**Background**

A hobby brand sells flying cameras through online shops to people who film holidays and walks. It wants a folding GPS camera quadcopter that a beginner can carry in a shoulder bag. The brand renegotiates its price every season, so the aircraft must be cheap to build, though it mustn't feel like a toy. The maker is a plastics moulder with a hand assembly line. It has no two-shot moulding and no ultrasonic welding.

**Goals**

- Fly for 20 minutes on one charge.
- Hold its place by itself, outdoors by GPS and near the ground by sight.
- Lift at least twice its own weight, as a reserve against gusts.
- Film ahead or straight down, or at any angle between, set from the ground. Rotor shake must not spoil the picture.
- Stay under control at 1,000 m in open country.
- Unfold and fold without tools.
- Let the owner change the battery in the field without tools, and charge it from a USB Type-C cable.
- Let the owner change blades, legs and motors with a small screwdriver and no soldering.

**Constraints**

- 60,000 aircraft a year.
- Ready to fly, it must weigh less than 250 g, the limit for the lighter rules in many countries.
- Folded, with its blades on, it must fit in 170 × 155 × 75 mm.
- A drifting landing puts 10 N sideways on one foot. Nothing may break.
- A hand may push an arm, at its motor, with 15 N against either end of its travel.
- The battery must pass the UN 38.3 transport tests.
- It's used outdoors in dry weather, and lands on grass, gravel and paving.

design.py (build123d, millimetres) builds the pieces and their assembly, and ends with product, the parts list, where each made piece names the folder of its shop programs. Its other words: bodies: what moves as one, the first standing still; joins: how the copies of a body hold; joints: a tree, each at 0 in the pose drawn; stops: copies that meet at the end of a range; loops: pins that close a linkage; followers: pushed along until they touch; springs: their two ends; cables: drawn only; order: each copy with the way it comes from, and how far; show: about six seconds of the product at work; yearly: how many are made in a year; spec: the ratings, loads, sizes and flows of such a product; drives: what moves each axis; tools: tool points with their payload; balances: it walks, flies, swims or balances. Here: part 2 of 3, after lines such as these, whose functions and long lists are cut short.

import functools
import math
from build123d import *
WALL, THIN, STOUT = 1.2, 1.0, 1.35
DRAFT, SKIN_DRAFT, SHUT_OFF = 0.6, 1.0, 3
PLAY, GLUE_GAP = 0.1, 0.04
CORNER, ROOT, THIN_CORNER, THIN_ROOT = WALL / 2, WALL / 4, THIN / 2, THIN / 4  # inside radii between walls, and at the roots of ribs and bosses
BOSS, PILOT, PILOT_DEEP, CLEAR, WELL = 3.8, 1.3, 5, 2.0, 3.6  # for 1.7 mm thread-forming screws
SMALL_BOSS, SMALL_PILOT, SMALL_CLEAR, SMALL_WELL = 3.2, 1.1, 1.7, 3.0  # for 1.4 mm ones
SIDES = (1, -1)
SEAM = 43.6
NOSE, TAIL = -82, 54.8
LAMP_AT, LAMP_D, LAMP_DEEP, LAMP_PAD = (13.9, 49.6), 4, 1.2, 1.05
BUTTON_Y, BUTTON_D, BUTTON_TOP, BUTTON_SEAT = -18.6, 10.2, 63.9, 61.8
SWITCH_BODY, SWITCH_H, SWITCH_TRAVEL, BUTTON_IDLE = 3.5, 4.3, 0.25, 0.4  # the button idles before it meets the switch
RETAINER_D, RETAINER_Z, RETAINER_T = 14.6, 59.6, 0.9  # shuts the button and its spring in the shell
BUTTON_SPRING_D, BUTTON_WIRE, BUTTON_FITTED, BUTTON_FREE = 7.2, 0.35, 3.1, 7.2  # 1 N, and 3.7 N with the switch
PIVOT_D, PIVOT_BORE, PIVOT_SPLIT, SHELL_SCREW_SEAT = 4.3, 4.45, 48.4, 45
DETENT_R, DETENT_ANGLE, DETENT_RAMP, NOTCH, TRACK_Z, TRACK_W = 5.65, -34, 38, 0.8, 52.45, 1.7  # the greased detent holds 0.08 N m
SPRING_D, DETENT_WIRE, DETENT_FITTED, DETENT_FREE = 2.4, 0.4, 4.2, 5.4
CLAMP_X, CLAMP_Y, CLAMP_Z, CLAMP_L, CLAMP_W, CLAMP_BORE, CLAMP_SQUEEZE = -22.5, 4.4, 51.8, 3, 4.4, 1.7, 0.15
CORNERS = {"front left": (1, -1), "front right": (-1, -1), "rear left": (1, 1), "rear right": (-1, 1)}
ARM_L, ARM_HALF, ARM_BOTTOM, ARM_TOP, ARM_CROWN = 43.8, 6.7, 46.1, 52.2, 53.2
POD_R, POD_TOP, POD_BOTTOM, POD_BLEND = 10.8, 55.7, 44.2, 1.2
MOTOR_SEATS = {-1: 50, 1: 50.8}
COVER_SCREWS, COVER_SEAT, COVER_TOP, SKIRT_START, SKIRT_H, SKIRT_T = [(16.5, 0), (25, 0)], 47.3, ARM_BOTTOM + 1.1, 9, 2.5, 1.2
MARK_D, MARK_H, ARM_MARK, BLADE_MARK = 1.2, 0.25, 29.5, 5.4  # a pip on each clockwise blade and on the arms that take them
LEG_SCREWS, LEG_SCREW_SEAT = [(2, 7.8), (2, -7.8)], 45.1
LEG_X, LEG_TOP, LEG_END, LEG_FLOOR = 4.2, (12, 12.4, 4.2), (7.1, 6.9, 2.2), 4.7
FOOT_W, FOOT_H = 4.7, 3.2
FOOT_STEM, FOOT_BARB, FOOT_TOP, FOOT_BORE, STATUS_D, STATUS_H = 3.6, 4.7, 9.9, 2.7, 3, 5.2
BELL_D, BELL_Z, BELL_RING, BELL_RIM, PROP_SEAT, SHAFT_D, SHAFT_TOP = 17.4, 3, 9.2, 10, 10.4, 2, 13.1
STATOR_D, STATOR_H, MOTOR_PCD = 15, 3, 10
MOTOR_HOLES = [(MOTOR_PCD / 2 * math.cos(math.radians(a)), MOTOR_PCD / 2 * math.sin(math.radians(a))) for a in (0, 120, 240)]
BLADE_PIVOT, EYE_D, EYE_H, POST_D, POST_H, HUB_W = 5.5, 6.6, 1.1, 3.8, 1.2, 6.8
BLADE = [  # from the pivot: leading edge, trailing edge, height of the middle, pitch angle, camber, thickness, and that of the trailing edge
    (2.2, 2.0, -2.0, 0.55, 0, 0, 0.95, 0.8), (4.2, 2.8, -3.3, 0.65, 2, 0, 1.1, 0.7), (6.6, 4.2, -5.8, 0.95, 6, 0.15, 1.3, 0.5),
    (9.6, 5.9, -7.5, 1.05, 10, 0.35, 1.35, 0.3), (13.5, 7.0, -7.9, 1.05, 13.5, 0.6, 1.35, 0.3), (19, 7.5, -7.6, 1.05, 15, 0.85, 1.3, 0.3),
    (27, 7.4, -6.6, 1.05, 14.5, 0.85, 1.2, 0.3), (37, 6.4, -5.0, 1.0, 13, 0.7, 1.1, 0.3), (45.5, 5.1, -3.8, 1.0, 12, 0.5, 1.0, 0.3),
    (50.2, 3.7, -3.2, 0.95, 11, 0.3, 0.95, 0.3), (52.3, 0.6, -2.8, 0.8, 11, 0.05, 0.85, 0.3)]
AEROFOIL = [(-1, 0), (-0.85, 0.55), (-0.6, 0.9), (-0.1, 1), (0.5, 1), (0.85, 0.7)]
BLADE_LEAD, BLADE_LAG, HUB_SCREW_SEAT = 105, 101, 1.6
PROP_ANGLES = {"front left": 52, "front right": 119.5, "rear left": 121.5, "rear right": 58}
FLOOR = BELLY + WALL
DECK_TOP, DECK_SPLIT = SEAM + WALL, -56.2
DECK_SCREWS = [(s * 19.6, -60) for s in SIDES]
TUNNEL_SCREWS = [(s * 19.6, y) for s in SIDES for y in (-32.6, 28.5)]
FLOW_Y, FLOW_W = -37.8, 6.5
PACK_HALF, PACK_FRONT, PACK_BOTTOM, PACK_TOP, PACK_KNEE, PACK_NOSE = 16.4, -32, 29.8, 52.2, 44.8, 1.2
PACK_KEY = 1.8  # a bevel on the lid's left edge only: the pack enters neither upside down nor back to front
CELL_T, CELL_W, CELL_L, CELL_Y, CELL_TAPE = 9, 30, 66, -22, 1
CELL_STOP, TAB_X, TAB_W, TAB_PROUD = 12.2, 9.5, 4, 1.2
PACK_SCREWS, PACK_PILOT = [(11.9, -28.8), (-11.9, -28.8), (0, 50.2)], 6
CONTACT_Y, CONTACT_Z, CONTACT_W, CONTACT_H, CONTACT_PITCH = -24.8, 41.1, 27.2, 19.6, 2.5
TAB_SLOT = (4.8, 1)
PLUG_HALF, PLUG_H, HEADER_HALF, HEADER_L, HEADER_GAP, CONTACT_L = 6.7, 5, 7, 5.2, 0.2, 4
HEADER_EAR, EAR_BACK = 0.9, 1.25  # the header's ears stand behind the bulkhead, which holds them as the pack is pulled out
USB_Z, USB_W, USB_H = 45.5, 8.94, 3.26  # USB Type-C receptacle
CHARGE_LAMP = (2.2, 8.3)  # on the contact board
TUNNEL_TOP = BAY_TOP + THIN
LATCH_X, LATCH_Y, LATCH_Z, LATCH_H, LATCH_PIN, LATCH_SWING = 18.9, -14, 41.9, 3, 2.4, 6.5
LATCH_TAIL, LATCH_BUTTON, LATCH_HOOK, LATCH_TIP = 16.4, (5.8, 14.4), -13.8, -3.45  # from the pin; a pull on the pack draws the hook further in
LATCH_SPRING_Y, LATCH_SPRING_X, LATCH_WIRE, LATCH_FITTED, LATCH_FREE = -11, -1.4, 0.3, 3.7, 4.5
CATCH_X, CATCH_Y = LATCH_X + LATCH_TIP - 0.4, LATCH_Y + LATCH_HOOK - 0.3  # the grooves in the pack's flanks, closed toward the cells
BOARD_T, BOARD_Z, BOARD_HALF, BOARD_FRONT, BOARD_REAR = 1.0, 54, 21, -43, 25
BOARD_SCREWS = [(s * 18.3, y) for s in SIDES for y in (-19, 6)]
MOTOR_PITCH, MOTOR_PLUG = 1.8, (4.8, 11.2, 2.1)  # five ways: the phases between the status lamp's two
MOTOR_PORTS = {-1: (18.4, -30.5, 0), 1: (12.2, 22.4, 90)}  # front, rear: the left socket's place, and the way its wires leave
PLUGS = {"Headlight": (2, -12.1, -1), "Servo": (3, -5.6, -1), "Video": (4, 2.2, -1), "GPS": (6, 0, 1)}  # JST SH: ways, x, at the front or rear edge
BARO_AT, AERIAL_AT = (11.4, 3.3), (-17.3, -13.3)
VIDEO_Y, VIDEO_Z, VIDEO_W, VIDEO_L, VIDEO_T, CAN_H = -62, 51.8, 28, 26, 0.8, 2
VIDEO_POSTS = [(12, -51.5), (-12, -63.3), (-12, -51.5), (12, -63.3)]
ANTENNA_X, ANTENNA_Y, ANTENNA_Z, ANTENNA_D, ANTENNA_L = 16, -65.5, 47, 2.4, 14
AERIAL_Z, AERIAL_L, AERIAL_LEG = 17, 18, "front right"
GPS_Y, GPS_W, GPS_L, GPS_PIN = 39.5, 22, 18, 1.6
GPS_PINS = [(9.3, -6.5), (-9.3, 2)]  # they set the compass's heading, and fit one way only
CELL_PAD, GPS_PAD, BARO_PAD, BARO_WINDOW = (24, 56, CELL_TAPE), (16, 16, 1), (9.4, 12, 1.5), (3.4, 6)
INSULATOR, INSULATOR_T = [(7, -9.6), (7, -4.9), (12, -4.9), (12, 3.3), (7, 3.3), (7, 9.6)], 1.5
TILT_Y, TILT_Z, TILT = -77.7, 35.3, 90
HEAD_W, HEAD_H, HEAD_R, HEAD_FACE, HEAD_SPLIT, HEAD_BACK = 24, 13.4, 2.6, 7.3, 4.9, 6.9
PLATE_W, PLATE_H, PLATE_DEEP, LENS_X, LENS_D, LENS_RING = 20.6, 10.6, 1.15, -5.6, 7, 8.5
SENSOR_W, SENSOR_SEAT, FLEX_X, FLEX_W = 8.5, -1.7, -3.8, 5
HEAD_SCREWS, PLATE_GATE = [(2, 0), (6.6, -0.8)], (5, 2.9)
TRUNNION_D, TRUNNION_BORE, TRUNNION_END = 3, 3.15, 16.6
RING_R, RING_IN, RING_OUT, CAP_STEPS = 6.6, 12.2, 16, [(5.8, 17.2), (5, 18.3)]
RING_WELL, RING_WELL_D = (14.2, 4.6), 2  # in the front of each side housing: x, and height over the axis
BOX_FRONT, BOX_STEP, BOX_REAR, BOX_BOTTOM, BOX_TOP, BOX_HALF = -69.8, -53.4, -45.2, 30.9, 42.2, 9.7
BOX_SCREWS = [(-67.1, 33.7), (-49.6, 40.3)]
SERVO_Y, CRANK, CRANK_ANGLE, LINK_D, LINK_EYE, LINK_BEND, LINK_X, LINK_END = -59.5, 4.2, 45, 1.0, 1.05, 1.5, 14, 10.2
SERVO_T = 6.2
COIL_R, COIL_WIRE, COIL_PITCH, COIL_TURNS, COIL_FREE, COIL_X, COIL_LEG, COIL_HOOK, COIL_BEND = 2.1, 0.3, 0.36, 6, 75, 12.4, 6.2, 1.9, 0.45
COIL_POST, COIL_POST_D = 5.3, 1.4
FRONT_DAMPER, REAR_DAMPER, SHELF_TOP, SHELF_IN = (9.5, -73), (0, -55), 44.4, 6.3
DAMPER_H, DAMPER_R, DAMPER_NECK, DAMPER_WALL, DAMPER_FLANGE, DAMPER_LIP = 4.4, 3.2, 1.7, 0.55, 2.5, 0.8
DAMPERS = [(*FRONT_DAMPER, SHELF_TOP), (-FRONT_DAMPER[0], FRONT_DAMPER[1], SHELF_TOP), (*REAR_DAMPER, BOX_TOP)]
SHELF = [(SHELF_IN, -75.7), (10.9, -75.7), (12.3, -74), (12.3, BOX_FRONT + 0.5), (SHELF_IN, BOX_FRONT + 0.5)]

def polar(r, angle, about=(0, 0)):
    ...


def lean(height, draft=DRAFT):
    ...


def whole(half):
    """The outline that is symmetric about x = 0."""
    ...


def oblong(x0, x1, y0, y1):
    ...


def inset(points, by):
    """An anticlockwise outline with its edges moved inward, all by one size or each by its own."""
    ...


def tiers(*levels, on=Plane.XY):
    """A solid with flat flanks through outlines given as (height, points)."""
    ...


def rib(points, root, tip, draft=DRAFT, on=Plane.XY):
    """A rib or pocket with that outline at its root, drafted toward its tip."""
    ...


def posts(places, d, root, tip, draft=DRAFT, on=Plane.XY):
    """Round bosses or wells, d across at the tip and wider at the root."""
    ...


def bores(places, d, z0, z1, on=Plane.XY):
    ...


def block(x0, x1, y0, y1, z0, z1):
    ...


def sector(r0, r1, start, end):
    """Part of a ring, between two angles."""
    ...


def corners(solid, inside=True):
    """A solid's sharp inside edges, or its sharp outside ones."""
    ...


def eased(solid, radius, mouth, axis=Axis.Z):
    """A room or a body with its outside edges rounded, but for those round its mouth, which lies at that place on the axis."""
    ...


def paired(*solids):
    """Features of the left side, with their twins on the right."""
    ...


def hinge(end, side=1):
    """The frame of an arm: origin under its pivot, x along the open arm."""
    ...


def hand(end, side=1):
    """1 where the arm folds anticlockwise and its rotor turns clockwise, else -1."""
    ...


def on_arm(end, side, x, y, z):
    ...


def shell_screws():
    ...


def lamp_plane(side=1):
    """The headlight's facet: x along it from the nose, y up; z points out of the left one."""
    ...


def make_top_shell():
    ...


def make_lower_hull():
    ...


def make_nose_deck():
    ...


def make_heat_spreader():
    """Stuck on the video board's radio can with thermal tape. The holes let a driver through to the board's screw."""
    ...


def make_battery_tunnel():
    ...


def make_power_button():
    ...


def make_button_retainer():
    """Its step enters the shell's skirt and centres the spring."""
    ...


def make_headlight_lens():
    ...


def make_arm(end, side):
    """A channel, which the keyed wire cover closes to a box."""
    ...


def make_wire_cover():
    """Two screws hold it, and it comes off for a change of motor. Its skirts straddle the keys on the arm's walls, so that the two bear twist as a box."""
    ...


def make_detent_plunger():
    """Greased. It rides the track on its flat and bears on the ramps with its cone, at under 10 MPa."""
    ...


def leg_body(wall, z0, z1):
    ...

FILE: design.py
@functools.cache
def make_leg():
    with BuildPart() as leg:
        add(bores([(0, 0)], 2 * POD_R, POD_BOTTOM, ARM_BOTTOM))
        fillet(leg.edges().group_by(Axis.Z)[0], 0.3)
        add(leg_body(0, FOOT_H, POD_BOTTOM))
        chamfer(leg.edges().group_by(Axis.Z)[0], 0.4)
        with BuildSketch(Plane.XY.offset(ARM_BOTTOM)):  # spigot
            add([sector(POD_R - 2.3, POD_R - WALL - PLAY, *span) for span in ((42, 57), (100, 150), (210, 260), (303, 318))])
        extrude(amount=0.9)
        add(bores(LEG_SCREWS, SMALL_WELL, POD_BOTTOM, LEG_SCREW_SEAT) + bores(LEG_SCREWS, SMALL_CLEAR, POD_BOTTOM, ARM_BOTTOM), mode=Mode.SUBTRACT)
        add(leg_body(THIN, LEG_FLOOR, ARM_BOTTOM), mode=Mode.SUBTRACT)
        add(bores([(LEG_X, 0)], FOOT_STEM, FOOT_H, LEG_FLOOR), mode=Mode.SUBTRACT)
    return leg.part


def make_foot():
    """Its hollow barb folds to pass the leg's floor; the status lamp, pushed in after it, keeps it spread."""
    with BuildPart() as foot:
        with BuildSketch(Plane.XY.offset(FOOT_H)):
            RectangleRounded(FOOT_W, FOOT_W, 1.1)
        extrude(amount=-FOOT_H, taper=SKIN_DRAFT)
        fillet(foot.edges().group_by(Axis.Z)[0], 0.5)
        with BuildSketch(Plane.XZ):
            stem, barb, bore, floor = FOOT_STEM / 2, FOOT_BARB / 2, FOOT_BORE / 2, FOOT_TOP - STATUS_H + 0.9
            Polygon((0, FOOT_H), (stem, FOOT_H), (stem, LEG_FLOOR), (barb, LEG_FLOOR), (barb, floor), (bore + 0.55, FOOT_TOP), (bore, FOOT_TOP), (bore, floor), (0, floor), align=None)
        revolve(axis=Axis.Z)
    return foot.part


def make_wire_clamp():
    """The arm's wires are pressed through its slit into the bore, which grips them."""
    high = CLAMP_Z - SEAM - STOUT
    with BuildPart() as clamp:
        with BuildSketch(Plane.YZ):
            Rectangle(CLAMP_W, high + CLAMP_W / 2, align=(Align.CENTER, Align.MIN))
            with Locations((0, high)):
                Circle(CLAMP_BORE / 2, mode=Mode.SUBTRACT)
                Rectangle(0.6, CLAMP_W, align=(Align.CENTER, Align.MIN), mode=Mode.SUBTRACT)
        extrude(amount=CLAMP_L / 2, both=True)
    return clamp.part


def make_spring(d, wire, fitted):
    with BuildPart() as spring:
        with BuildSketch():
            Circle(d / 2)
            Circle(d / 2 - wire, mode=Mode.SUBTRACT)
        extrude(amount=fitted)
    return spring.part


# ---------------------------------------------------------------- propellers
def camber_line(row, turn, u):
    """A point of the blade's mid surface; u runs from -1 at the trailing edge to 1 at the leading edge."""
    x, lead, trail, z, pitch, camber, *_ = row
    y = (lead - trail) / 2 * u
    return Vector(x, turn * ((lead + trail) / 2 + y), z + y * math.tan(math.radians(pitch)) + camber * (0.5 - u * u))


@functools.cache
def make_blade(turn):
    """turn: 1 for a rotor that turns anticlockwise seen from above, -1 for a clockwise one."""
    sections, spots = [], [*(1 - math.sqrt((1 - u) / 2) for u, _ in AEROFOIL), 1]
    for row in BLADE:
        thick, edge = row[6:]
        skins = [[*(camber_line(row, turn, u) + Vector(0, 0, s * (edge + (thick - edge) * share) / 2) for u, share in AEROFOIL), camber_line(row, turn, 1)] for s in SIDES]
        sections.append(Wire([*(Edge.make_spline(skin, parameters=spots) for skin in skins), Edge.make_line(skins[1][0], skins[0][0])]))
    with BuildPart() as blade:
        with BuildSketch():
            Circle(EYE_D / 2)
            Circle(POST_D / 2 + PLAY, mode=Mode.SUBTRACT)
        extrude(amount=EYE_H)
        add(Solid.make_loft(sections))
        if turn < 0:
            add(posts([(BLADE_MARK, 0)], MARK_D, EYE_H, EYE_H + 2 * MARK_H + 0.1, 30))
    return blade.part


def make_propeller_hub():
    pivots = [(s * BLADE_PIVOT, 0) for s in SIDES]
    with BuildPart() as hub:
        with BuildSketch(Plane.XY.offset(POST_H)):
            SlotCenterToCenter(2 * BLADE_PIVOT, HUB_W)
        extrude(amount=THIN)
        fillet(hub.edges().group_by(Axis.Z)[-1], 0.3)
        add(bores(pivots + [(0, 0)], POST_D, 0, POST_H))
        add(bores(pivots, 1.8, 0, 3) + bores(pivots, 2.6, HUB_SCREW_SEAT, 3) + bores([(0, 0)], SHAFT_D + PLAY, 0, 3), mode=Mode.SUBTRACT)
    return hub.part


# ---------------------------------------------------------------- camera
def head_body(wall):
    """The camera's case about the tilt axis, or with wall the room inside."""
    with BuildPart() as body:
        with BuildSketch(Plane.XZ.offset(HEAD_SPLIT)):
            RectangleRounded(HEAD_W - 2 * wall, HEAD_H - 2 * wall, HEAD_R - wall)
        extrude(amount=-HEAD_SPLIT - HEAD_BACK - 1, taper=DRAFT)
        with BuildSketch(Plane.YZ):
            Circle(HEAD_BACK - wall)
            Polygon(*oblong(-HEAD_FACE, 0, wall - HEAD_BACK, HEAD_BACK - wall), align=None)
        extrude(amount=HEAD_W, both=True, mode=Mode.INTERSECT)
    return body.part


@functools.cache
def make_camera_case():
    with BuildPart() as case:
        add(head_body(0))
        add(paired(*bores([(0, 0)], TRUNNION_D, HEAD_W / 2 - 0.5, TRUNNION_END, Plane.YZ)))
        chamfer([e for group in (0, -1) for e in case.edges().group_by(Axis.X)[group]], 0.3)
        add(head_body(WALL), mode=Mode.SUBTRACT)
        standing = posts(HEAD_SCREWS, SMALL_BOSS, -HEAD_BACK, HEAD_SPLIT - THIN, on=Plane.XZ)
        add([s & head_body(THIN / 2) for s in standing])
        # ribs whose notch seats the sensor board and sets the horizon
        nest = oblong(LENS_X - SENSOR_W / 2, LENS_X + SENSOR_W / 2, -SENSOR_W / 2, SENSOR_W / 2)
        ribs = [oblong(-HEAD_W / 2, LENS_X + SENSOR_W / 2 + STOUT, z - 0.7, z + 0.7) for z in (-3.2, 3.2)] + [oblong(LENS_X - 3.3, LENS_X - 1.9, -7, 7)]
        add([rib(outline, -HEAD_BACK, SENSOR_SEAT + 2.2, on=Plane.XZ) & head_body(THIN / 2) for outline in ribs])
        add(tiers(*((z, inset(nest, -play)) for z, play in ((SENSOR_SEAT, GLUE_GAP), (SENSOR_SEAT + 1.8, GLUE_GAP + 0.02), (SENSOR_SEAT + 2.2, 0.3))), on=Plane.XZ), mode=Mode.SUBTRACT)
        add(bores(HEAD_SCREWS, SMALL_PILOT, -3, HEAD_SPLIT, Plane.XZ), mode=Mode.SUBTRACT)
        add(paired(*bores([polar(CRANK, CRANK_ANGLE)], LINK_EYE, HEAD_W / 2 - 2, HEAD_W, Plane.YZ)), mode=Mode.SUBTRACT)  # eyes for the link and the spring
        add(block(FLEX_X - FLEX_W / 2 - 0.15, FLEX_X + FLEX_W / 2 + 0.15, 3, 8, 0.8, 2.4), mode=Mode.SUBTRACT)  # flex lead
    return case.part


@functools.cache
def make_camera_front():
    recess = HEAD_FACE - PLATE_DEEP
    with BuildPart() as front:
        with BuildSketch(Plane.XZ.offset(HEAD_SPLIT)):
            RectangleRounded(HEAD_W, HEAD_H, HEAD_R)
        extrude(amount=HEAD_FACE - HEAD_SPLIT)
        fillet(front.edges().group_by(Axis.Y)[0], 1)
        with BuildSketch(Plane.XZ.offset(HEAD_SPLIT)):  # spigot
            spigot = WALL + PLAY
            RectangleRounded(HEAD_W - 2 * spigot, HEAD_H - 2 * spigot, HEAD_R - spigot)
            RectangleRounded(HEAD_W - 2 * spigot - 1.8, HEAD_H - 2 * spigot - 1.8, 0.4, mode=Mode.SUBTRACT)
        extrude(amount=-0.8)
        add(bores(HEAD_SCREWS, SMALL_WELL + 1.9, HEAD_SPLIT - THIN, HEAD_SPLIT, Plane.XZ))
        with BuildSketch(Plane.XZ.offset(recess)):
            RectangleRounded(PLATE_W + 2 * PLAY, PLATE_H + 2 * PLAY, 1.5)
        extrude(amount=2, mode=Mode.SUBTRACT)
        add(bores(HEAD_SCREWS, SMALL_WELL, HEAD_SPLIT, recess, Plane.XZ) + bores(HEAD_SCREWS, SMALL_CLEAR, 0, recess, Plane.XZ), mode=Mode.SUBTRACT)
        add(bores([(LENS_X, 0)], LENS_D + 2 * PLAY, 0, recess, Plane.XZ), mode=Mode.SUBTRACT)
        add(bores([PLATE_GATE], 2.4, HEAD_SPLIT + 0.7, recess, Plane.XZ), mode=Mode.SUBTRACT)  # room for the faceplate's gate
    return front.part


def make_faceplate():
    with BuildPart() as plate:
        with BuildSketch():
            RectangleRounded(PLATE_W, PLATE_H, 1.4)
            with Locations((LENS_X, 0)):
                Circle(LENS_D / 2 + 0.15, mode=Mode.SUBTRACT)
        extrude(amount=THIN)
        add(bores([(LENS_X, 0)], LENS_RING, THIN - 0.15, THIN), mode=Mode.SUBTRACT)
    return plate.part


def bracket_body(wall):
    """The left half of the bracket: servo box, link housing and round side housing. With wall, the room inside."""
    def part(y0, y1, x0, x1):
        return rib(inset(oblong(y0, y1, BOX_BOTTOM, BOX_TOP), wall + lean(x0)), x0, x1 - wall, on=Plane.YZ)
    with BuildPart() as body:
        add([part(BOX_FRONT, BOX_REAR, 0, BOX_HALF), part(BOX_FRONT, BOX_STEP, 0, RING_OUT), part(TILT_Y, BOX_FRONT + WALL, RING_IN, RING_OUT)])
        add(posts([(TILT_Y, TILT_Z)], 2 * (RING_R - wall), RING_IN, RING_OUT - wall, on=Plane.YZ))
    return body.part


def bracket_rooms():
    """The servo's room and the link's, with rounded corners."""
    radius = RING_R - WALL
    with BuildPart() as housing:
        with BuildSketch(Plane.YZ.offset(RING_IN)):
            Polygon(*oblong(TILT_Y, BOX_FRONT - PLAY, BOX_BOTTOM + WALL + PLAY, TILT_Z + radius), align=None)
            with Locations((TILT_Y, TILT_Z)):
                Circle(radius)
        extrude(amount=RING_OUT - WALL - RING_IN, taper=DRAFT)
    return [eased(bracket_body(WALL).solids().sort_by(Axis.Y)[-1], CORNER, 0, Axis.X), eased(housing.part, CORNER, RING_IN, Axis.X)]


def bracket_slot(side):
    """Open to the joint between the halves: the link passes the left one, the servo's lead the right one."""
    if side > 0:
        return rib(oblong(BOX_FRONT - 0.8, BOX_FRONT + 1.8, 37.3, 40.5), 0, RING_OUT - WALL, on=Plane.YZ)
    return rib(oblong(BOX_REAR - 2, BOX_REAR + 0.5, 37.2, 39), 0, 7.4, SHUT_OFF, Plane.YZ)


def ring_well(reach):
    """The oval dimple in the front of the left side housing, drawn out straight ahead."""
    x, z = RING_WELL
    pin = posts([(x, TILT_Z + z)], RING_WELL_D, -TILT_Y + reach, -TILT_Y, on=Plane.XZ)[0]
    return pin.cut(*bores([(TILT_Y, TILT_Z)], 2 * RING_R - 0.7, RING_IN - 1, RING_OUT + 1, Plane.YZ))

@functools.cache
def make_camera_bracket(side):
    axis, shelf_bottom = [(TILT_Y, TILT_Z)], SHELF_TOP - WALL
    with BuildPart() as half:
        add(bracket_body(0))
        for radius, x in CAP_STEPS:
            add(posts(axis, 2 * radius, RING_OUT, x, on=Plane.YZ))
            fillet(half.edges().group_by(Axis.X)[-1], 0.5)
        # the front wall rises to the damper's shelf
        add(rib(oblong(BOX_FRONT, BOX_FRONT + STOUT, BOX_TOP - 0.6, SHELF_TOP + 0.15), 0, SHELF[2][0], on=Plane.YZ))
        add(rib(SHELF, shelf_bottom, SHELF_TOP))
        add(bores([FRONT_DAMPER], 2 * DAMPER_NECK, shelf_bottom, SHELF_TOP) + bores([REAR_DAMPER], 2 * DAMPER_NECK, BOX_TOP - 2, BOX_TOP), mode=Mode.SUBTRACT)
        add([*bracket_rooms(), ring_well(RING_R)], mode=Mode.SUBTRACT)
        add(posts(axis, 8.2, RING_IN, CAP_STEPS[1][1] - WALL, on=Plane.YZ), mode=Mode.SUBTRACT)
        add(posts(axis, TRUNNION_D + 2.2, CAP_STEPS[1][1] - 0.5, 14.8, on=Plane.YZ))  # trunnion bearing
        fillet(corners(half.part).filter_by_position(Axis.X, CAP_STEPS[1][1] - WALL - 0.01, CAP_STEPS[1][1] - WALL + 0.01), ROOT)
        add(bores(axis, TRUNNION_BORE, RING_IN, TRUNNION_END + 2 * PLAY, Plane.YZ), mode=Mode.SUBTRACT)
        # ribs that hold the servo by its ears and from above, the spring's post, and the screw bosses
        ears = 4.1 if side > 0 else 0
        standing = [rib(oblong(y - 0.7, y + 0.7, BOX_BOTTOM, TILT_Z), RING_OUT, ears, on=Plane.YZ) for y in (SERVO_Y - 3.8, SERVO_Y + 11.1)]
        standing += posts(BOX_SCREWS[:1], SMALL_BOSS + 0.6 if side > 0 else SMALL_WELL + 2.1, RING_OUT, 0, on=Plane.YZ) + posts(BOX_SCREWS[1:], 3.6, BOX_HALF, 0, on=Plane.YZ)
        standing += [rib(oblong(BOX_FRONT, BOX_SCREWS[0][0], BOX_BOTTOM, BOX_SCREWS[0][1]), RING_OUT, 0, on=Plane.YZ)]
        if side < 0:
            standing += [rib(oblong(SERVO_Y - 1.7, SERVO_Y - 0.3, TILT_Z + SERVO_T / 2 - 0.06, BOX_TOP), RING_OUT, 0, on=Plane.YZ)]
            standing += bores([(TILT_Y + COIL_POST, TILT_Z + COIL_R + (COIL_WIRE + COIL_POST_D) / 2)], COIL_POST_D, COIL_X + 0.6, RING_OUT, Plane.YZ)
        add([s & bracket_body(THIN / 2) for s in standing])
        fillet(corners(half.part).filter_by_position(Axis.Y, SERVO_Y - 4.6, BOX_REAR), ROOT)
        add(bracket_slot(side), mode=Mode.SUBTRACT)
        if side > 0:
            add(bores(BOX_SCREWS, SMALL_PILOT, 0, PILOT_DEEP, Plane.YZ), mode=Mode.SUBTRACT)
        else:
            add(posts(BOX_SCREWS[:1], SMALL_WELL, RING_OUT, WALL, on=Plane.YZ) + bores(BOX_SCREWS[:1], SMALL_CLEAR, 0, WALL, Plane.YZ), mode=Mode.SUBTRACT)
            add(posts(BOX_SCREWS[1:], SMALL_CLEAR - 0.2, 0, BOX_HALF, on=Plane.YZ), mode=Mode.SUBTRACT)
            mirror(about=Plane.YZ, mode=Mode.REPLACE)
    return half.part


def make_damper():
    """A hollow ball of 25 Shore A. Its flanges fold to be pulled through the bracket's and the deck's holes."""
    bore, shoulder, middle, end = DAMPER_NECK - DAMPER_WALL, DAMPER_NECK + 0.4, DAMPER_H / 2, -WALL - DAMPER_LIP
    with BuildPart() as damper:
        with BuildSketch(Plane.XZ):
            with BuildLine():
                Polyline((bore, DAMPER_WALL), (bore, end), (DAMPER_NECK, end), (DAMPER_FLANGE, -WALL - DAMPER_WALL), (DAMPER_FLANGE, -WALL), (DAMPER_NECK, -WALL), (DAMPER_NECK, 0), (shoulder, 0))
                TangentArc((DAMPER_R, middle), (shoulder, 0), tangent=(0, -1))
                Line((DAMPER_R, middle), (DAMPER_R - DAMPER_WALL, middle))
                TangentArc((DAMPER_R - DAMPER_WALL, middle), (shoulder - 0.25, DAMPER_WALL), tangent=(0, -1))
                Line((shoulder - 0.25, DAMPER_WALL), (bore, DAMPER_WALL))
            make_face()
        revolve(axis=Axis.Z)
        mirror(about=Plane.XY.offset(middle))
    return damper.part


def coil_ends():
    """The angle of the tilt spring's hook, which bears on one side of its eye, the angle at which its coils begin, and how far they wind."""
    hook = math.degrees((LINK_EYE - COIL_WIRE) / 2 / CRANK) - CRANK_ANGLE
    start = hook + math.degrees(math.acos(COIL_R / CRANK))
    return hook, start, 360 * COIL_TURNS - 90 - start


def make_tilt_spring():
    hook, start, wound = coil_ends()
    length, half = COIL_PITCH * wound / 360, COIL_WIRE / 2 + 0.02
    with BuildPart() as spring:
        with BuildLine() as leg:
            FilletPolyline((*polar(CRANK, hook), -COIL_HOOK), (*polar(CRANK, hook), 0), (*polar(COIL_R, start), 0), radius=COIL_BEND)
        with BuildSketch(Plane.XY.offset(-COIL_HOOK)), Locations(polar(CRANK, hook)):
            Circle(COIL_WIRE / 2)
        sweep(path=leg.line)
        with BuildSketch(Plane.XY.offset(-half)):
            Circle(COIL_R + half)
            Circle(COIL_R - half, mode=Mode.SUBTRACT)
        extrude(amount=length + 2 * half)
        add(bores([(-COIL_R, length)], COIL_WIRE, 0, COIL_LEG, Plane.YZ))
    return spring.part


def make_tilt_link():
    span, reach = SERVO_Y - TILT_Y, LINK_X - LINK_END
    with BuildPart() as link:
        with BuildLine():
            FilletPolyline((0, 0), (reach, 0), (reach, span), (0, span), radius=LINK_BEND)
        with BuildSketch(Plane.YZ):
            Circle(LINK_D / 2)
        sweep()
    return link.part


# ---------------------------------------------------------------- battery
def pack_body(wall, z):
    """The battery case from the seam to the height z, or with wall the room inside. Its nose is chamfered all round, and its flanks step in for the latches."""
    nose, knee = PACK_FRONT + PACK_NOSE, [(CATCH_X, CATCH_Y + 2.9), (PACK_HALF, CATCH_Y + 4.7), (PACK_HALF, PACK_KNEE + 2), (13.8, TAIL)]
    lug = [(CATCH_X, PACK_FRONT)] if wall else [(PACK_HALF - PACK_NOSE, PACK_FRONT), (PACK_HALF, nose), (PACK_HALF, CATCH_Y), (CATCH_X, CATCH_Y)]
    side = [(nose - 5, PACK_BOTTOM + 5), (nose, PACK_BOTTOM), (PACK_KNEE, PACK_BOTTOM), (TAIL + 3, SEAM - 2.5), (TAIL + 3, PACK_TOP), (nose, PACK_TOP), (nose - 5, PACK_TOP - 5)]
    bevel = PACK_HALF + PACK_TOP - PACK_KEY
    section = [(-20, 20), (20, 20), (20, bevel - 20), (10, bevel - 10), (-20, bevel - 10)]
    return rib(inset(whole(lug + knee), wall), SEAM, z) & rib(inset(side, wall), -20, 20, 0, Plane.YZ) & rib(inset(section, wall), -60, 60, 0, Plane.XZ)


def pack_half(floor):
    """The bare tray or lid: its square long edges are rounded, and so is every corner inside."""
    body = pack_body(0, floor + math.copysign(1, floor - SEAM)).solid()
    square = body.edges().filter_by(Axis.Y).filter_by_position(Axis.Z, floor - 0.01, floor + 0.01).filter_by(lambda edge: abs(edge.center().X) > PACK_HALF - 0.5 and edge.length > CELL_L)
    return body.fillet(THIN, square) - eased(pack_body(THIN, floor), THIN_CORNER, SEAM)


def lid_bosses():
    """Round the screws' wells: the rear one stands free, the front ones fill their corners."""
    d = SMALL_WELL + 1.9
    (x, y), r = PACK_SCREWS[0], d / 2 + lean(PACK_TOP - SEAM)
    boss = rib(oblong(x - r, PACK_HALF, PACK_FRONT, y + r), PACK_TOP, SEAM)
    upright = boss.edges().sort_by(SortBy.LENGTH)[-4:]
    return paired(boss.fillet(d / 2, upright.sort_by_distance((0, 0, SEAM))[:1])) + posts(PACK_SCREWS[2:], d, PACK_TOP, SEAM)


def cell_stops(floor):
    """Ribs from the floor or the roof to the seam, at both ends of the cells. The front ones also back the contact board."""
    spans = ((CONTACT_Y + BOARD_T + 0.25, CELL_Y - 0.25), (CELL_Y + CELL_L + 0.25, CELL_Y + CELL_L + 0.25 + THIN))
    grow = lean(floor - SEAM)
    return paired(*(rib(inset(oblong(CELL_STOP, PACK_HALF, *span), -grow), floor, SEAM) for span in spans))


def plug_seat():
    return rib(oblong(-PLUG_HALF - 0.3, PLUG_HALF + 0.3, PACK_FRONT - 1, PACK_FRONT + 1.7), SEAM, CONTACT_Z - PLUG_H / 2, SHUT_OFF)


def usb_seat():
    half, top = USB_W / 2 + PLAY, USB_Z + USB_H / 2 + PLAY
    return rib(whole([(half + 0.2, SEAM), (half, top - 0.9), (half - 0.9, top)]), -PACK_FRONT - 1.7, -PACK_FRONT + 1, 0, Plane.XZ)


@functools.cache
def make_battery_tray():
    with BuildPart() as tray:
        add(pack_half(PACK_BOTTOM))
        add([s & pack_body(THIN / 2, PACK_BOTTOM) for s in posts(PACK_SCREWS[2:], SMALL_BOSS, PACK_BOTTOM, SEAM) + cell_stops(PACK_BOTTOM)])
        fillet(corners(tray.part), THIN_ROOT)
        x, y = PACK_SCREWS[0]
        webs = paired(rib(oblong(x, PACK_HALF, y - 0.7, y + 0.7), PACK_BOTTOM, SEAM), rib(oblong(x - 0.7, x + 0.7, PACK_FRONT, y), PACK_BOTTOM, SEAM))
        add([s & pack_body(THIN / 2, PACK_BOTTOM) for s in posts(PACK_SCREWS[:2], SMALL_BOSS, PACK_BOTTOM, SEAM) + webs])
        add(paired(*posts([(15.75 - 0.67 * k, 48.5 + 2.1 * k) for k in range(3)], WALL, SEAM, SEAM - 5.5)))  # ribs for the fingers that pull it out
        add(bores(PACK_SCREWS, SMALL_PILOT, SEAM - PACK_PILOT, SEAM), mode=Mode.SUBTRACT)
        add(plug_seat(), mode=Mode.SUBTRACT)
    return tray.part


@functools.cache
def make_battery_lid():
    with BuildPart() as lid:
        add(pack_half(PACK_TOP))
        add([s & pack_body(THIN / 2, PACK_TOP) for s in lid_bosses() + cell_stops(PACK_TOP)])
        fillet(corners(lid.part), THIN_ROOT)
        add(posts(PACK_SCREWS, SMALL_WELL, PACK_TOP, SEAM + THIN) + bores(PACK_SCREWS, SMALL_CLEAR, SEAM, PACK_TOP), mode=Mode.SUBTRACT)
        add([usb_seat(), *bores([(CHARGE_LAMP[0], CONTACT_Y - 0.8)], 1.1, PACK_TOP - 1.5, PACK_TOP)], mode=Mode.SUBTRACT)  # the charge lamp shows through the hole
    return lid.part


def make_battery_latch():
    """A rocker about its pin: the hook and the spring's fork in front, the ribbed button and the tail that stops it behind."""
    (front, rear), fork, half, out = LATCH_BUTTON, LATCH_SPRING_Y, 2.1, 5.7
    with BuildPart() as latch:
        with BuildSketch():
            Polygon((LATCH_TIP, LATCH_HOOK), (0.2, LATCH_HOOK), (0.2, fork - 1.35), (LATCH_SPRING_X, fork - 1.35), (LATCH_SPRING_X, fork + 1.35), (0.6, fork + 1.35), (half, -0.5),
                    (half, front), (3.8, front), (out, front + 2.8), (out, rear), (2.25, rear), (2.25, LATCH_TAIL), (0.9, LATCH_TAIL), (0.9, rear + 0.2), (-0.6, rear + 0.2),
                    (-half, 1.5), (-half, LATCH_HOOK + 4.9), (LATCH_TIP, LATCH_HOOK + 1.2), align=None)
            Circle(LATCH_PIN / 2 + PLAY, mode=Mode.SUBTRACT)
            with Locations((2.4, rear - 3.8)):
                RectangleRounded(2.4, 4.4, 0.5, mode=Mode.SUBTRACT)
            with Locations((out, rear - 2.9)), GridLocations(0, 1, 1, 5):
                Rectangle(0.6, 0.45, mode=Mode.SUBTRACT)
        extrude(amount=LATCH_H / 2, both=True)
    return latch.part


# ---------------------------------------------------------------- boards and pads
def make_main_board():
    with BuildPart() as board:
        with BuildSketch():
            with Locations((0, (BOARD_FRONT + BOARD_REAR) / 2)):
                RectangleRounded(2 * BOARD_HALF, BOARD_REAR - BOARD_FRONT, 2)
            with Locations(*BOARD_SCREWS):
                Circle(1.1, mode=Mode.SUBTRACT)
        extrude(amount=BOARD_T)
    return board.part


def tab_places():
    """On the contact board, whose y points up: left and right of the upper cell, then of the lower one."""
    return [(s * TAB_X, z + CELL_T / 2 - CONTACT_Z) for z in reversed(CELL_Z) for s in SIDES]


def make_contact_board():
    with BuildPart() as board:
        with BuildSketch():
            RectangleRounded(CONTACT_W, CONTACT_H, 1)
            with Locations(*tab_places()):
                SlotOverall(*TAB_SLOT, mode=Mode.SUBTRACT)
        extrude(amount=BOARD_T)
    return board.part


def make_pad(length, width, thickness, window=None):
    with BuildPart() as pad:
        with BuildSketch():
            RectangleRounded(length, width, 1)
            if window:
                RectangleRounded(*window, 0.5, mode=Mode.SUBTRACT)
        extrude(amount=thickness)
    return pad.part


def make_cell_insulator():
    """Covers the back of the contact board, but for the tabs."""
    with BuildPart() as insulator:
        with BuildSketch() as outline:
            Polygon(*whole(INSULATOR), align=None)
            fillet(outline.vertices(), 1)
        extrude(amount=INSULATOR_T)
    return insulator.part


# ---------------------------------------------------------------- bought parts
def make_screw(d, length, head, high, point):
    """Pan head with a cross recess; point is the length of a thread-forming screw's tip."""
    with BuildPart() as screw:
        with BuildSketch(Plane.XZ):
            Polygon((0, -length), (d / 2 - 0.5 * point, -length), (d / 2, point - length), (d / 2, 0), (head / 2, 0), (head / 2, 0.55 * high), (0.34 * head, high), (0, high), align=None)
        revolve(axis=Axis.Z)
        with Locations((0, 0, high)):
            Box(0.55 * head, 0.4, high, mode=Mode.SUBTRACT)
            Box(0.4, 0.55 * head, high, mode=Mode.SUBTRACT)
    return screw.part


def make_motor_base():
    with BuildPart() as base:
        with BuildSketch():
            Circle(4.4)
            with PolarLocations(3.4, 3):
                SlotOverall(7.2, 4.2)
            with Locations(*MOTOR_HOLES):
                Circle(0.8, mode=Mode.SUBTRACT)
        extrude(amount=2)
        add(bores([(0, 0)], 6.2, 0, 7.4))  # bearing tube
        add(bores([(0, 0)], 5, 0.9, 7.4) + bores([(0, 0)], 4.2, 0, 1), mode=Mode.SUBTRACT)
    return base.part


def make_motor_stator():
    with BuildPart() as stator:
        with Locations((0, 0, 5.3)):
            Cylinder(STATOR_D / 2, STATOR_H)
            Cylinder(STATOR_D / 2 - 0.8, STATOR_H + 2)  # the coils stand out of the stack
            Cylinder(3.1, 8, mode=Mode.SUBTRACT)
            with PolarLocations(6.2, 9):
                Box(4, 0.8, 8, mode=Mode.SUBTRACT)
    return stator.part


def make_motor_bearing():
    with BuildPart() as bearing:
        with BuildSketch():
            Circle(2.5)
            Circle(SHAFT_D / 2 + 0.02, mode=Mode.SUBTRACT)
        extrude(amount=2.5)
    return bearing.part


def make_motor_magnet_ring():
    with BuildPart() as ring:
        with BuildSketch(Plane.XY.offset(BELL_Z)):
            Circle(BELL_D / 2)
            Circle(BELL_D / 2 - 0.4, mode=Mode.SUBTRACT)
        extrude(amount=BELL_RING - BELL_Z)
        with BuildSketch(Plane.XY.offset(3.6)):  # twelve magnets
            add([sector(STATOR_D / 2 + 0.2, BELL_D / 2 - 0.3, a, a + 24) for a in range(0, 360, 30)])
        extrude(amount=STATOR_H + 0.6)
    return ring.part


def make_motor_bell():
    spider, r = 7.9, BELL_D / 2
    with BuildPart() as bell:
        with BuildSketch(Plane.XZ):
            Polygon((r - 1, spider), (r - 0.4, spider), (r - 0.4, BELL_RING), (r, BELL_RING), (r, BELL_RIM), (r - 0.6, BELL_RIM), (r - 1, BELL_RING), align=None)
        revolve(axis=Axis.Z)
        with BuildSketch(Plane.XY.offset(spider)):
            Circle(r - 0.7)
            Rectangle(5, BELL_D, mode=Mode.INTERSECT)
            with Locations((0, 5.4), (0, -5.4)):
                Circle(1.2, mode=Mode.SUBTRACT)
        extrude(amount=0.9)
        with BuildSketch(Plane.XY.offset(spider)):  # propeller seat
            SlotCenterToCenter(2 * BLADE_PIVOT, 5)
            with Locations((BLADE_PIVOT, 0), (-BLADE_PIVOT, 0)):
                Circle(0.8, mode=Mode.SUBTRACT)
            Circle(SHAFT_D / 2, mode=Mode.SUBTRACT)
        extrude(amount=PROP_SEAT - spider)
        with BuildSketch(Plane.XY.offset(BELL_RING + 0.3)), Locations((BLADE_PIVOT, 0), (-BLADE_PIVOT, 0)):  # seats of the blades' eyes
            Circle(3.1)
            Circle(0.8, mode=Mode.SUBTRACT)
        extrude(amount=PROP_SEAT - BELL_RING - 0.3)
        add(bores([(0, 0)], SHAFT_D, 0, PROP_SEAT), mode=Mode.SUBTRACT)
    return bell.part


def make_motor_shaft():
    with BuildPart() as shaft:
        add(bores([(0, 0)], SHAFT_D, 0.1, SHAFT_TOP))
        chamfer(shaft.edges().group_by(Axis.Z)[-1], 0.2)
        add(bores([(0, 0)], 3.4, 0.45, 0.85) + bores([(0, 0)], 3, 7.45, 7.9))  # clip and washer
    return shaft.part


def make_led(d, high, legs):
    with BuildPart() as led:
        add(bores([(0, 0)], d, 1, high))
        fillet(led.edges().group_by(Axis.Z)[-1], 1.4)
        add(bores([(0, 0)], d + 0.8, 0, 1))
        add(block(-1.5, 1.5, -0.25, 0.25, -legs, 0))
    return led.part


def make_servo_case():
    with BuildPart() as case:
        add(block(-8.4, 6, -3.1, 10.4, -SERVO_T / 2, SERVO_T / 2))
        fillet(case.edges(), 0.6)
        with BuildSketch(Plane.YZ.offset(3)), Locations((3.65, 0)):  # ears
            RectangleRounded(18.5, SERVO_T, 1)
        extrude(amount=1)
        add(bores([(0, 0)], 6, 5, 8, Plane.YZ))
        add(bores([(0, 0)], 2.9, 5, 8, Plane.YZ), mode=Mode.SUBTRACT)
    return case.part


def make_servo_horn():
    """The output spline with its horn, which points along y."""
    with BuildPart() as horn:
        add(bores([(0, 0)], 2.8, 5.05, 9, Plane.YZ) + bores([(0, 0)], 4.2, 8.1, 12, Plane.YZ))
        with BuildSketch(Plane.YZ.offset(12 - WALL)):
            with Locations((CRANK / 2, 0)):
                SlotCenterToCenter(CRANK, 2.2)
            with Locations((CRANK, 0)):
                Circle(LINK_EYE / 2, mode=Mode.SUBTRACT)
        extrude(amount=WALL)
    return horn.part


def make_camera_module(width, barrel, high, glass):
    """Sensor board and lens holder, looking along z."""
    with BuildPart() as module:
        add([block(-width / 2, width / 2, -width / 2, width / 2, 0, 3.8), *bores([(0, 0)], barrel, 3.8, high)])
        if glass:
            add(bores([(0, 0)], glass, high - 1, high), mode=Mode.SUBTRACT)
    return module.part


def make_lens_glass():
    with BuildPart() as glass:
        with BuildSketch(Plane.XZ):
            with BuildLine():
                Polyline((0, 1.1), (0, 0), (3.1, 0), (3.1, 0.9), (1.9, 0.6))
                RadiusArc((1.9, 0.6), (0, 1.1), -3.9)
            make_face()
        revolve(axis=Axis.Z)
    return glass.part


def make_video_board():
    with BuildPart() as board:
        with BuildSketch():
            RectangleRounded(VIDEO_W, VIDEO_L, 1.5)
            with Locations(*((x, y - VIDEO_Y) for x, y in VIDEO_POSTS[:2])):
                Circle(SMALL_CLEAR / 2, mode=Mode.SUBTRACT)
        extrude(amount=VIDEO_T)
        add([block(-8, 8, -8, 5, VIDEO_T, VIDEO_T + CAN_H), block(-9, -3, 7, 12, VIDEO_T, 1.8), block(-0.8, 5.2, 5.6, 9.6, VIDEO_T, 3.7), block(6.5, 9.1, 9.7, 12.3, VIDEO_T, 3)])  # radio can, memory, sockets
        add([block(FLEX_X - 3.7, FLEX_X + 3.7, -3.4, 0, -1.2, 0), block(-4, 4, 9, 12.4, -1.2, 0)])  # flex sockets
    return board.part


def make_gps_board():
    with BuildPart() as board:
        add([block(-7, 7, -6, 8, 0, 1.6), block(-GPS_W / 2, GPS_W / 2, -GPS_L / 2, GPS_L / 2, 1.6, 2.4)])  # receiver and compass under their board
        add(bores(GPS_PINS, GPS_PIN + 0.2, 0, 3), mode=Mode.SUBTRACT)
    return board.part


def make_shield_foil():
    with BuildPart() as foil:
        with BuildSketch():
            RectangleRounded(26, GPS_L, 1)
            with Locations(*GPS_PINS):
                Circle(GPS_PIN / 2 + 0.3, mode=Mode.SUBTRACT)
        extrude(amount=0.1)
    return foil.part


def make_cell():
    """Its tabs pass through the contact board's slots, and are soldered on the open side."""
    with BuildPart() as cell:
        add(block(-CELL_W / 2, CELL_W / 2, 0, CELL_L, 0, CELL_T))
        fillet(cell.edges(), 1.5)
        add(paired(block(TAB_X - TAB_W / 2, TAB_X + TAB_W / 2, CONTACT_Y - TAB_PROUD - CELL_Y, 0, (CELL_T + TAB_SLOT[1]) / 2 - 0.3, (CELL_T + TAB_SLOT[1]) / 2)))
    return cell.part


def blades(*levels):
    """The four blades or their slots, through levels (y, how much larger)."""
    return [tiers(*((-y, inset(oblong(x - 0.3, x + 0.3, -1.4, 1.4), -more)) for y, more in levels), on=Plane.XZ) for x in (k * CONTACT_PITCH for k in (-1.5, -0.5, 0.5, 1.5))]


def make_battery_plug():
    deep = CONTACT_Y - PACK_FRONT
    with BuildPart() as plug:
        add([block(-PLUG_HALF, PLUG_HALF, 0, deep - 1.8, -PLUG_H / 2, PLUG_H / 2), block(-PLUG_HALF - 0.9, PLUG_HALF + 0.9, 1.2, 2.2, -PLUG_H / 2, PLUG_H / 2), block(-5, 5, 0, deep, -1.6, 1.6)])
        add(blades((0, 0.6), (0.7, PLAY), (CONTACT_L + 0.4, PLAY)), mode=Mode.SUBTRACT)
    return plug.part


def make_battery_socket():
    """A right-angle header that hangs under the main board. Its ears slide down into the hull's cradle."""
    with BuildPart() as socket:
        add(block(-HEADER_HALF, HEADER_HALF, -HEADER_L - HEADER_GAP, -HEADER_GAP, -PLUG_H / 2, BOARD_Z - CONTACT_Z))
        add(paired(block(HEADER_HALF, HEADER_HALF + HEADER_EAR, -HEADER_L - HEADER_GAP, -EAR_BACK, -PLUG_H / 2, PLUG_H / 2)))
        add(blades((-1, 0), (CONTACT_L - 0.8, 0), (CONTACT_L, -0.2)))
    return socket.part


def make_usb_socket():
    with BuildPart() as socket:
        with BuildSketch():
            SlotOverall(USB_W, USB_H)
        extrude(amount=CONTACT_Y - PACK_FRONT)
        with BuildSketch(Plane.XY.offset(1)):
            SlotOverall(8.34, 2.56)
        extrude(amount=USB_W, mode=Mode.SUBTRACT)
        add(block(-3.35, 3.35, -0.35, 0.35, 1, 5.45))  # tongue
    return socket.part


def motor_plug_body(more):
    """One cut corner keys it. Its wires leave toward +x, over the socket's low front wall."""
    x, y = MOTOR_PLUG[0] / 2, MOTOR_PLUG[1] / 2 - 0.7
    well = inset([(0.8 - x, -y), (x - 0.4, -y), (x - 0.4, y), (1.8 - x, y), (0.8 - x, y - 1)], -more)
    return [rib(well, 0.2, MOTOR_PLUG[2], 0), block(0, x, 0.6 - y, y - 0.6, 0.85, MOTOR_PLUG[2])]


def make_motor_socket():
    with BuildPart() as socket:
        Box(*MOTOR_PLUG, align=(Align.CENTER, Align.CENTER, Align.MIN))
        add(motor_plug_body(0), mode=Mode.SUBTRACT)
    return socket.part


def make_motor_plug():
    with BuildPart() as plug:
        add(motor_plug_body(0.01))
    return plug.part


def make_antenna_socket():
    with BuildPart() as socket:
        add([block(-1.3, 1.3, -1.3, 1.3, 0, 0.35), *bores([(0, 0)], 2, 0, 1.25)])
    return socket.part


def make_antenna_plug():
    """Its lead leaves toward +x."""
    with BuildPart() as plug:
        add([*bores([(0, 0)], 2.5, 0.35, 2.4), block(0, 3, -0.6, 0.6, 1.3, 2.4)])
        add(bores([(0, 0)], 1.98, 0, 1.25), mode=Mode.SUBTRACT)
    return plug.part


def make_sh_socket(ways):
    """JST SH, side entry: the mouth lies at y = 0 and faces -y."""
    with BuildPart() as socket:
        add(block(-ways / 2 - 1, ways / 2 + 1, 0, 4.25, 0, 2.9))
        add(block(-ways / 2 - 0.4, ways / 2 + 0.4, 0, 3, 0.5, 2.4), mode=Mode.SUBTRACT)
    return socket.part


def make_sh_plug(ways):
    with BuildPart() as plug:
        add([block(-ways / 2 - 0.41, ways / 2 + 0.41, 0, 3, 0.5, 2.4), block(-ways / 2 - 1, ways / 2 + 1, -2, 0, 0.2, 2.8)])
    return plug.part


def make_switch_body():
    with BuildPart() as body:
        add([block(-3, 3, -3, 3, 0, SWITCH_BODY), *(block(-4.5, 4.5, y - 0.35, y + 0.35, 0, 0.3) for y in (-2.25, 2.25))])
        add(bores([(0, 0)], 3.7, 2.7 - SWITCH_TRAVEL, SWITCH_BODY), mode=Mode.SUBTRACT)
    return body.part


def make_rod(d, z0, z1):
    with BuildPart() as rod:
        add(bores([(0, 0)], d, z0, z1))
        chamfer(rod.edges().group_by(Axis.Z)[-1], 0.15)
    return rod.part


# ---------------------------------------------------------------- places
BOARD_TOP = BOARD_Z + BOARD_T
FLIP = Rot(180, 0, 0)
ARMS = [hinge(end, side) for side, end in CORNERS.values()]
PODS = [arm * Pos(ARM_L, 0) for arm in ARMS]
MOTORS = [pod * Pos(0, 0, MOTOR_SEATS[end]) for pod, (_, end) in zip(PODS, CORNERS.values())]
ROTORS = [Pos(motor.position) * Rot(0, 0, PROP_ANGLES[name]) for name, motor in zip(CORNERS, MOTORS)]
TURNS = [-hand(end, side) for side, end in CORNERS.values()]  # each rear propeller takes the hand of the front one diagonally across
EYES = [[rotor * Rot(0, 0, a) * Pos(BLADE_PIVOT, 0, PROP_SEAT) for a in (0, 180)] for rotor in ROTORS]
DETENTS = [on_arm(end, side, *polar(DETENT_R, DETENT_ANGLE), 0)[:2] for side, end in CORNERS.values()]
HEAD = Pos(0, TILT_Y, TILT_Z)
FORWARD = Rot(90, 0, 0)
SERVO = Pos(0, SERVO_Y, TILT_Z)
COIL = Location(Plane((-COIL_X, TILT_Y, TILT_Z), (0, 1, 0), (-1, 0, 0)))
HEAD_PIN, HORN_PIN = ((LINK_END, *polar(CRANK, CRANK_ANGLE, (y, TILT_Z))) for y in (TILT_Y, SERVO_Y))
LATCHES = [Pos(s * LATCH_X, LATCH_Y, LATCH_Z) * Rot(0, 90 - 90 * s, 0) for s in SIDES]
LAMPS = [Location(lamp_plane(s)) * Pos(*LAMP_AT) * Rot(0, 90 - 90 * s, 0) for s in SIDES]
SOCKETS = {name: Pos(x, BOARD_FRONT + 0.8 if edge < 0 else BOARD_REAR - 0.8, BOARD_TOP) * Rot(0, 0, 90 + 90 * edge) for name, (_, x, edge) in PLUGS.items()}
PORTS = {name: Pos(side * x, y, BOARD_TOP) * Rot(0, 0, 90 + side * (way - 90)) for name, (side, end) in CORNERS.items() for x, y, way in [MOTOR_PORTS[end]]}
AERIAL_PORT = Pos(*AERIAL_AT, BOARD_TOP) * Rot(0, 0, -65)
LEG_SLOPE = math.degrees(math.atan((LEG_TOP[0] - LEG_END[0]) / 2 / (POD_BOTTOM - FOOT_H)))
AERIAL = PODS[list(CORNERS).index(AERIAL_LEG)] * Pos(LEG_X + LEG_END[0] / 2 - THIN + lean(AERIAL_Z - FOOT_H, LEG_SLOPE), 0, AERIAL_Z) * Rot(0, LEG_SLOPE, 0) * Pos(-ANTENNA_D / 2, 0)
CONTACTS = Pos(0, CONTACT_Y + BOARD_T, CONTACT_Z) * FORWARD
CELL_Z = [PACK_BOTTOM + THIN + k * (CELL_T + CELL_TAPE) for k in range(2)]
HEADLIGHT_LEGS, HEADLIGHT_BACK = 2.5, WALL + LAMP_DEEP + 1.15

if __name__ == "__main__":
    shell_screw, screw, small_screw = make_screw(1.7, 8, 3.2, 1.4, 1.36), make_screw(1.7, 5, 3.2, 1.4, 1.36), make_screw(1.4, 4, 2.7, 1.15, 1.12)
    motor_screw, prop_screw, motor_socket, motor_plug = make_screw(1.6, 3, 3.2, 1.3, 0.2), make_screw(1.6, 3.5, 2.4, 0.5, 0.2), make_motor_socket(), make_motor_plug()
    cover, foot, hub, damper, latch, lens, cell = make_wire_cover(), make_foot(), make_propeller_hub(), make_damper(), make_battery_latch(), make_headlight_lens(), make_cell()
    base, stator, bearing, magnets, bell, shaft = make_motor_base(), make_motor_stator(), make_motor_bearing(), make_motor_magnet_ring(), make_motor_bell(), make_motor_shaft()
    detent_spring, latch_spring, plunger = make_spring(SPRING_D, DETENT_WIRE, DETENT_FITTED), make_spring(SPRING_D, LATCH_WIRE, LATCH_FITTED), make_detent_plunger()
    headlight, status_lamp, clamp = make_led(LAMP_D, 3.9, HEADLIGHT_LEGS), make_led(STATUS_D, STATUS_H, 4), make_wire_clamp()
    assembly = Compound(children=[
        Location() * make_lower_hull(),  # Lower hull-1
        Location() * make_top_shell(),  # Top shell-1
        Location() * make_nose_deck(),  # Nose deck-1
        Location() * make_battery_tunnel(),  # Battery tunnel-1
        Pos(0, BUTTON_Y) * make_power_button(),  # Power button-1
        Pos(0, BUTTON_Y, RETAINER_Z) * make_spring(BUTTON_SPRING_D, BUTTON_WIRE, BUTTON_FITTED),  # Button spring-1

        Pos(0, BUTTON_Y, RETAINER_Z) * make_button_retainer(),  # Button retainer-1
        *[lamp * Pos(0, 0, THIN / 2 - LAMP_DEEP) * Rot(0, 90 - 90 * s, 0) * lens for lamp, s in zip(LAMPS, SIDES)],  # Headlight lens
        *[lamp * Pos(0, 0, -HEADLIGHT_BACK) * headlight for lamp in LAMPS],  # Headlight LED
        ARMS[0] * make_arm(-1, 1),  # Front left arm-1
        ARMS[1] * make_arm(-1, -1),  # Front right arm-1
        ARMS[2] * make_arm(1, 1),  # Rear left arm-1
        ARMS[3] * make_arm(1, -1),  # Rear right arm-1
        *[arm * cover for arm in ARMS],  # Wire cover
        *[pod * make_leg() for pod in PODS],  # Leg
        *[pod * Pos(LEG_X, 0) * foot for pod in PODS],  # Foot
        *[pod * Pos(LEG_X, 0, FOOT_TOP + 1) * FLIP * status_lamp for pod in PODS],  # Status LED
        *[hinge(end, side) * Pos(CLAMP_X, hand(end, side) * CLAMP_Y, SEAM + STOUT) * clamp for side, end in CORNERS.values()],  # Wire clamp
        *[Pos(*at, COVER_TOP) * detent_spring for at in DETENTS],  # Detent spring
        *[Pos(*at) * plunger for at in DETENTS],  # Detent plunger
        *[motor * base for motor in MOTORS],  # Motor base
        *[motor * stator for motor in MOTORS],  # Motor stator
        *[motor * Pos(0, 0, z) * bearing for motor in MOTORS for z in (0.9, 4.9)],  # Motor bearing
        *[rotor * magnets for rotor in ROTORS],  # Motor magnet ring
        *[rotor * bell for rotor in ROTORS],  # Motor bell
        *[rotor * shaft for rotor in ROTORS],  # Motor shaft
        *[rotor * Pos(0, 0, PROP_SEAT) * hub for rotor in ROTORS],  # Propeller hub
        *[eye * make_blade(-1) for eyes, turn in zip(EYES, TURNS) for eye in eyes if turn < 0],  # Propeller blade CW
        *[eye * make_blade(1) for eyes, turn in zip(EYES, TURNS) for eye in eyes if turn > 0],  # Propeller blade CCW
        HEAD * make_camera_case(),  # Camera case-1
        HEAD * make_camera_front(),  # Camera front-1
        HEAD * FORWARD * Pos(0, 0, HEAD_FACE - PLATE_DEEP) * make_faceplate(),  # Faceplate-1
        HEAD * FORWARD * Pos(LENS_X, 0, SENSOR_SEAT) * make_camera_module(SENSOR_W, LENS_D, 9, 6.2),  # Front camera-1
        HEAD * FORWARD * Pos(LENS_X, 0, 6.3) * make_lens_glass(),  # Front camera lens-1
        Location() * make_camera_bracket(1),  # Camera bracket left-1
        Location() * make_camera_bracket(-1),  # Camera bracket right-1
        SERVO * make_servo_case(),  # Tilt servo-1
        SERVO * Rot(CRANK_ANGLE, 0, 0) * make_servo_horn(),  # Tilt servo horn-1
        Pos(HEAD_PIN) * make_tilt_link(),  # Tilt link-1
        COIL * make_tilt_spring(),  # Tilt spring-1
        *[Pos(at) * damper for at in DAMPERS],  # Damper
        Pos(0, FLOW_Y, FLOOR + 3.8) * FLIP * make_camera_module(FLOW_W, 4.2, 4.8, 0),  # Bottom camera-1
        Location() * make_battery_tray(),  # Battery tray-1
        Location() * make_battery_lid(),  # Battery lid-1
        *[Pos(0, CELL_Y, z) * cell for z in CELL_Z],  # Cell
        Pos(0, CELL_Y + CELL_L / 2, CELL_Z[0] + CELL_T) * make_pad(*CELL_PAD),  # Cell pad-1
        CONTACTS * make_contact_board(),  # Contact board-1
        CONTACTS * Pos(0, 0, -INSULATOR_T) * make_cell_insulator(),  # Cell insulator-1
        CONTACTS * Pos(0, USB_Z - CONTACT_Z, BOARD_T) * make_usb_socket(),  # Charging socket-1
        Pos(0, PACK_FRONT, CONTACT_Z) * make_battery_plug(),  # Battery plug-1
        Pos(0, PACK_FRONT, CONTACT_Z) * make_battery_socket(),  # Battery socket-1
        *[at * latch for at in LATCHES],  # Battery latch
        *[at * Pos(LATCH_SPRING_X, LATCH_SPRING_Y) * Rot(0, 90, 0) * latch_spring for at in LATCHES],  # Latch spring
        Pos(0, 0, BOARD_Z) * make_main_board(),  # Main board-1
        Pos(0, BUTTON_Y, BOARD_TOP) * make_switch_body(),  # Power switch-1
        Pos(0, BUTTON_Y, BOARD_TOP) * make_rod(3.5, 2.7, SWITCH_H),  # Power switch plunger-1
        SOCKETS["Headlight"] * make_sh_socket(2),  # Headlight socket-1
        SOCKETS["Headlight"] * make_sh_plug(2),  # Headlight plug-1
        SOCKETS["Servo"] * make_sh_socket(3),  # Servo socket-1
        SOCKETS["Servo"] * make_sh_plug(3),  # Servo plug-1
        SOCKETS["Video"] * make_sh_socket(4),  # Video socket-1
        SOCKETS["Video"] * make_sh_plug(4),  # Video plug-1
        SOCKETS["GPS"] * make_sh_socket(6),  # GPS socket-1
        SOCKETS["GPS"] * make_sh_plug(6),  # GPS plug-1
        Pos(*BARO_AT, BOARD_TOP) * Box(2, 2.5, 0.95, align=(Align.CENTER, Align.CENTER, Align.MIN)),  # Barometer-1
        Pos(*BARO_AT, BOARD_TOP) * make_pad(*BARO_PAD, BARO_WINDOW),  # Barometer ring-1
        Pos(*BARO_AT, BOARD_TOP + BARO_PAD[2]) * make_pad(*BARO_PAD),  # Barometer foam-1
        *[port * motor_socket for port in PORTS.values()],  # Motor socket
        *[port * motor_plug for port in PORTS.values()],  # Motor plug
        Pos(*AERIAL_AT, BOARD_TOP) * make_antenna_socket(),  # Antenna socket-1
        AERIAL_PORT * make_antenna_plug(),  # Antenna plug-1
        AERIAL * make_rod(ANTENNA_D, 0, AERIAL_L),  # Radio antenna-1
        Pos(0, VIDEO_Y, VIDEO_Z) * make_video_board(),  # Video board-1
        Pos(0, 0, VIDEO_Z + VIDEO_T + CAN_H) * make_heat_spreader(),  # Heat spreader-1
        Pos(ANTENNA_X, ANTENNA_Y, ANTENNA_Z) * Rot(-90, 0, 0) * make_rod(ANTENNA_D, 0, ANTENNA_L),  # Wi-Fi antenna-1
        Pos(0, GPS_Y, TUNNEL_TOP) * make_shield_foil(),  # Shield foil-1
        Pos(0, GPS_Y, TUNNEL_TOP + 0.1) * make_pad(*GPS_PAD),  # GPS pad-1
        Pos(0, GPS_Y, TUNNEL_TOP + 1.1) * make_gps_board(),  # GPS board-1
        Pos(0, GPS_Y, TUNNEL_TOP + 3.5) * make_pad(15, 15, 4),  # GPS patch antenna-1
        *[Pos(*at, SHELL_SCREW_SEAT) * FLIP * shell_screw for at in shell_screws()],  # Shell screw
        *[Pos(*at, DECK_TOP) * screw for at in DECK_SCREWS + TUNNEL_SCREWS],  # Frame screw
        *[Pos(*at, BOARD_TOP) * screw for at in BOARD_SCREWS],  # Frame screw
        *[pod * Pos(*at, LEG_SCREW_SEAT) * FLIP * small_screw for pod in PODS for at in LEG_SCREWS],  # Small screw
        *[arm * Pos(*at, COVER_SEAT) * FLIP * small_screw for arm in ARMS for at in COVER_SCREWS],  # Small screw
        *[HEAD * FORWARD * Pos(*at, HEAD_SPLIT) * small_screw for at in HEAD_SCREWS],  # Small screw
        *[Pos(*at, VIDEO_Z + VIDEO_T) * small_screw for at in VIDEO_POSTS[:2]],  # Small screw
        *[Pos(*at, SEAM + THIN) * small_screw for at in PACK_SCREWS],  # Small screw
        *[Pos(-WALL, *at) * Rot(0, -90, 0) * small_screw for at in BOX_SCREWS[:1]],  # Small screw
        Pos(-BOX_HALF, *BOX_SCREWS[1]) * Rot(0, -90, 0) * make_screw(1.4, 14, 2.7, 1.15, 1.12),  # Bracket screw-1
        *[motor * Pos(*at, -WALL) * FLIP * motor_screw for motor in MOTORS for at in MOTOR_HOLES],  # Motor screw, nylon patch
        *[eye * Pos(0, 0, HUB_SCREW_SEAT) * prop_screw for eyes in EYES for eye in eyes],  # Propeller screw, thread lock
    ])


# ---------------------------------------------------------------- the product
GREY, BLACK = "#504d4d plastic", "#1c1c1e plastic"
MOTOR = "brushless outrunner motor 1503, 2500 KV, 7.4 V, 4 A, sensorless, shaft 2, clockwise with red, yellow, black in phase order"
TILT_SERVO = "hobby servo 1.7 g with potentiometer, 5 V, plastic gears, 0.015 N m"
FRONT_CAMERA = "camera module 2048 x 1080, M7 lens 120 deg, flex lead"
GPS = "GPS receiver module 22 x 18 with compass and patch antenna, 3.3 V 0.15 W"
SWITCH = "tactile switch 6 x 6 x 4.3, surface mount, 2.6 N"
UP, DOWN, LEFT, RIGHT, AHEAD, BEHIND = [0, 0, 1], [0, 0, -1], [1, 0, 0], [-1, 0, 0], [0, -1, 0], [0, 1, 0]
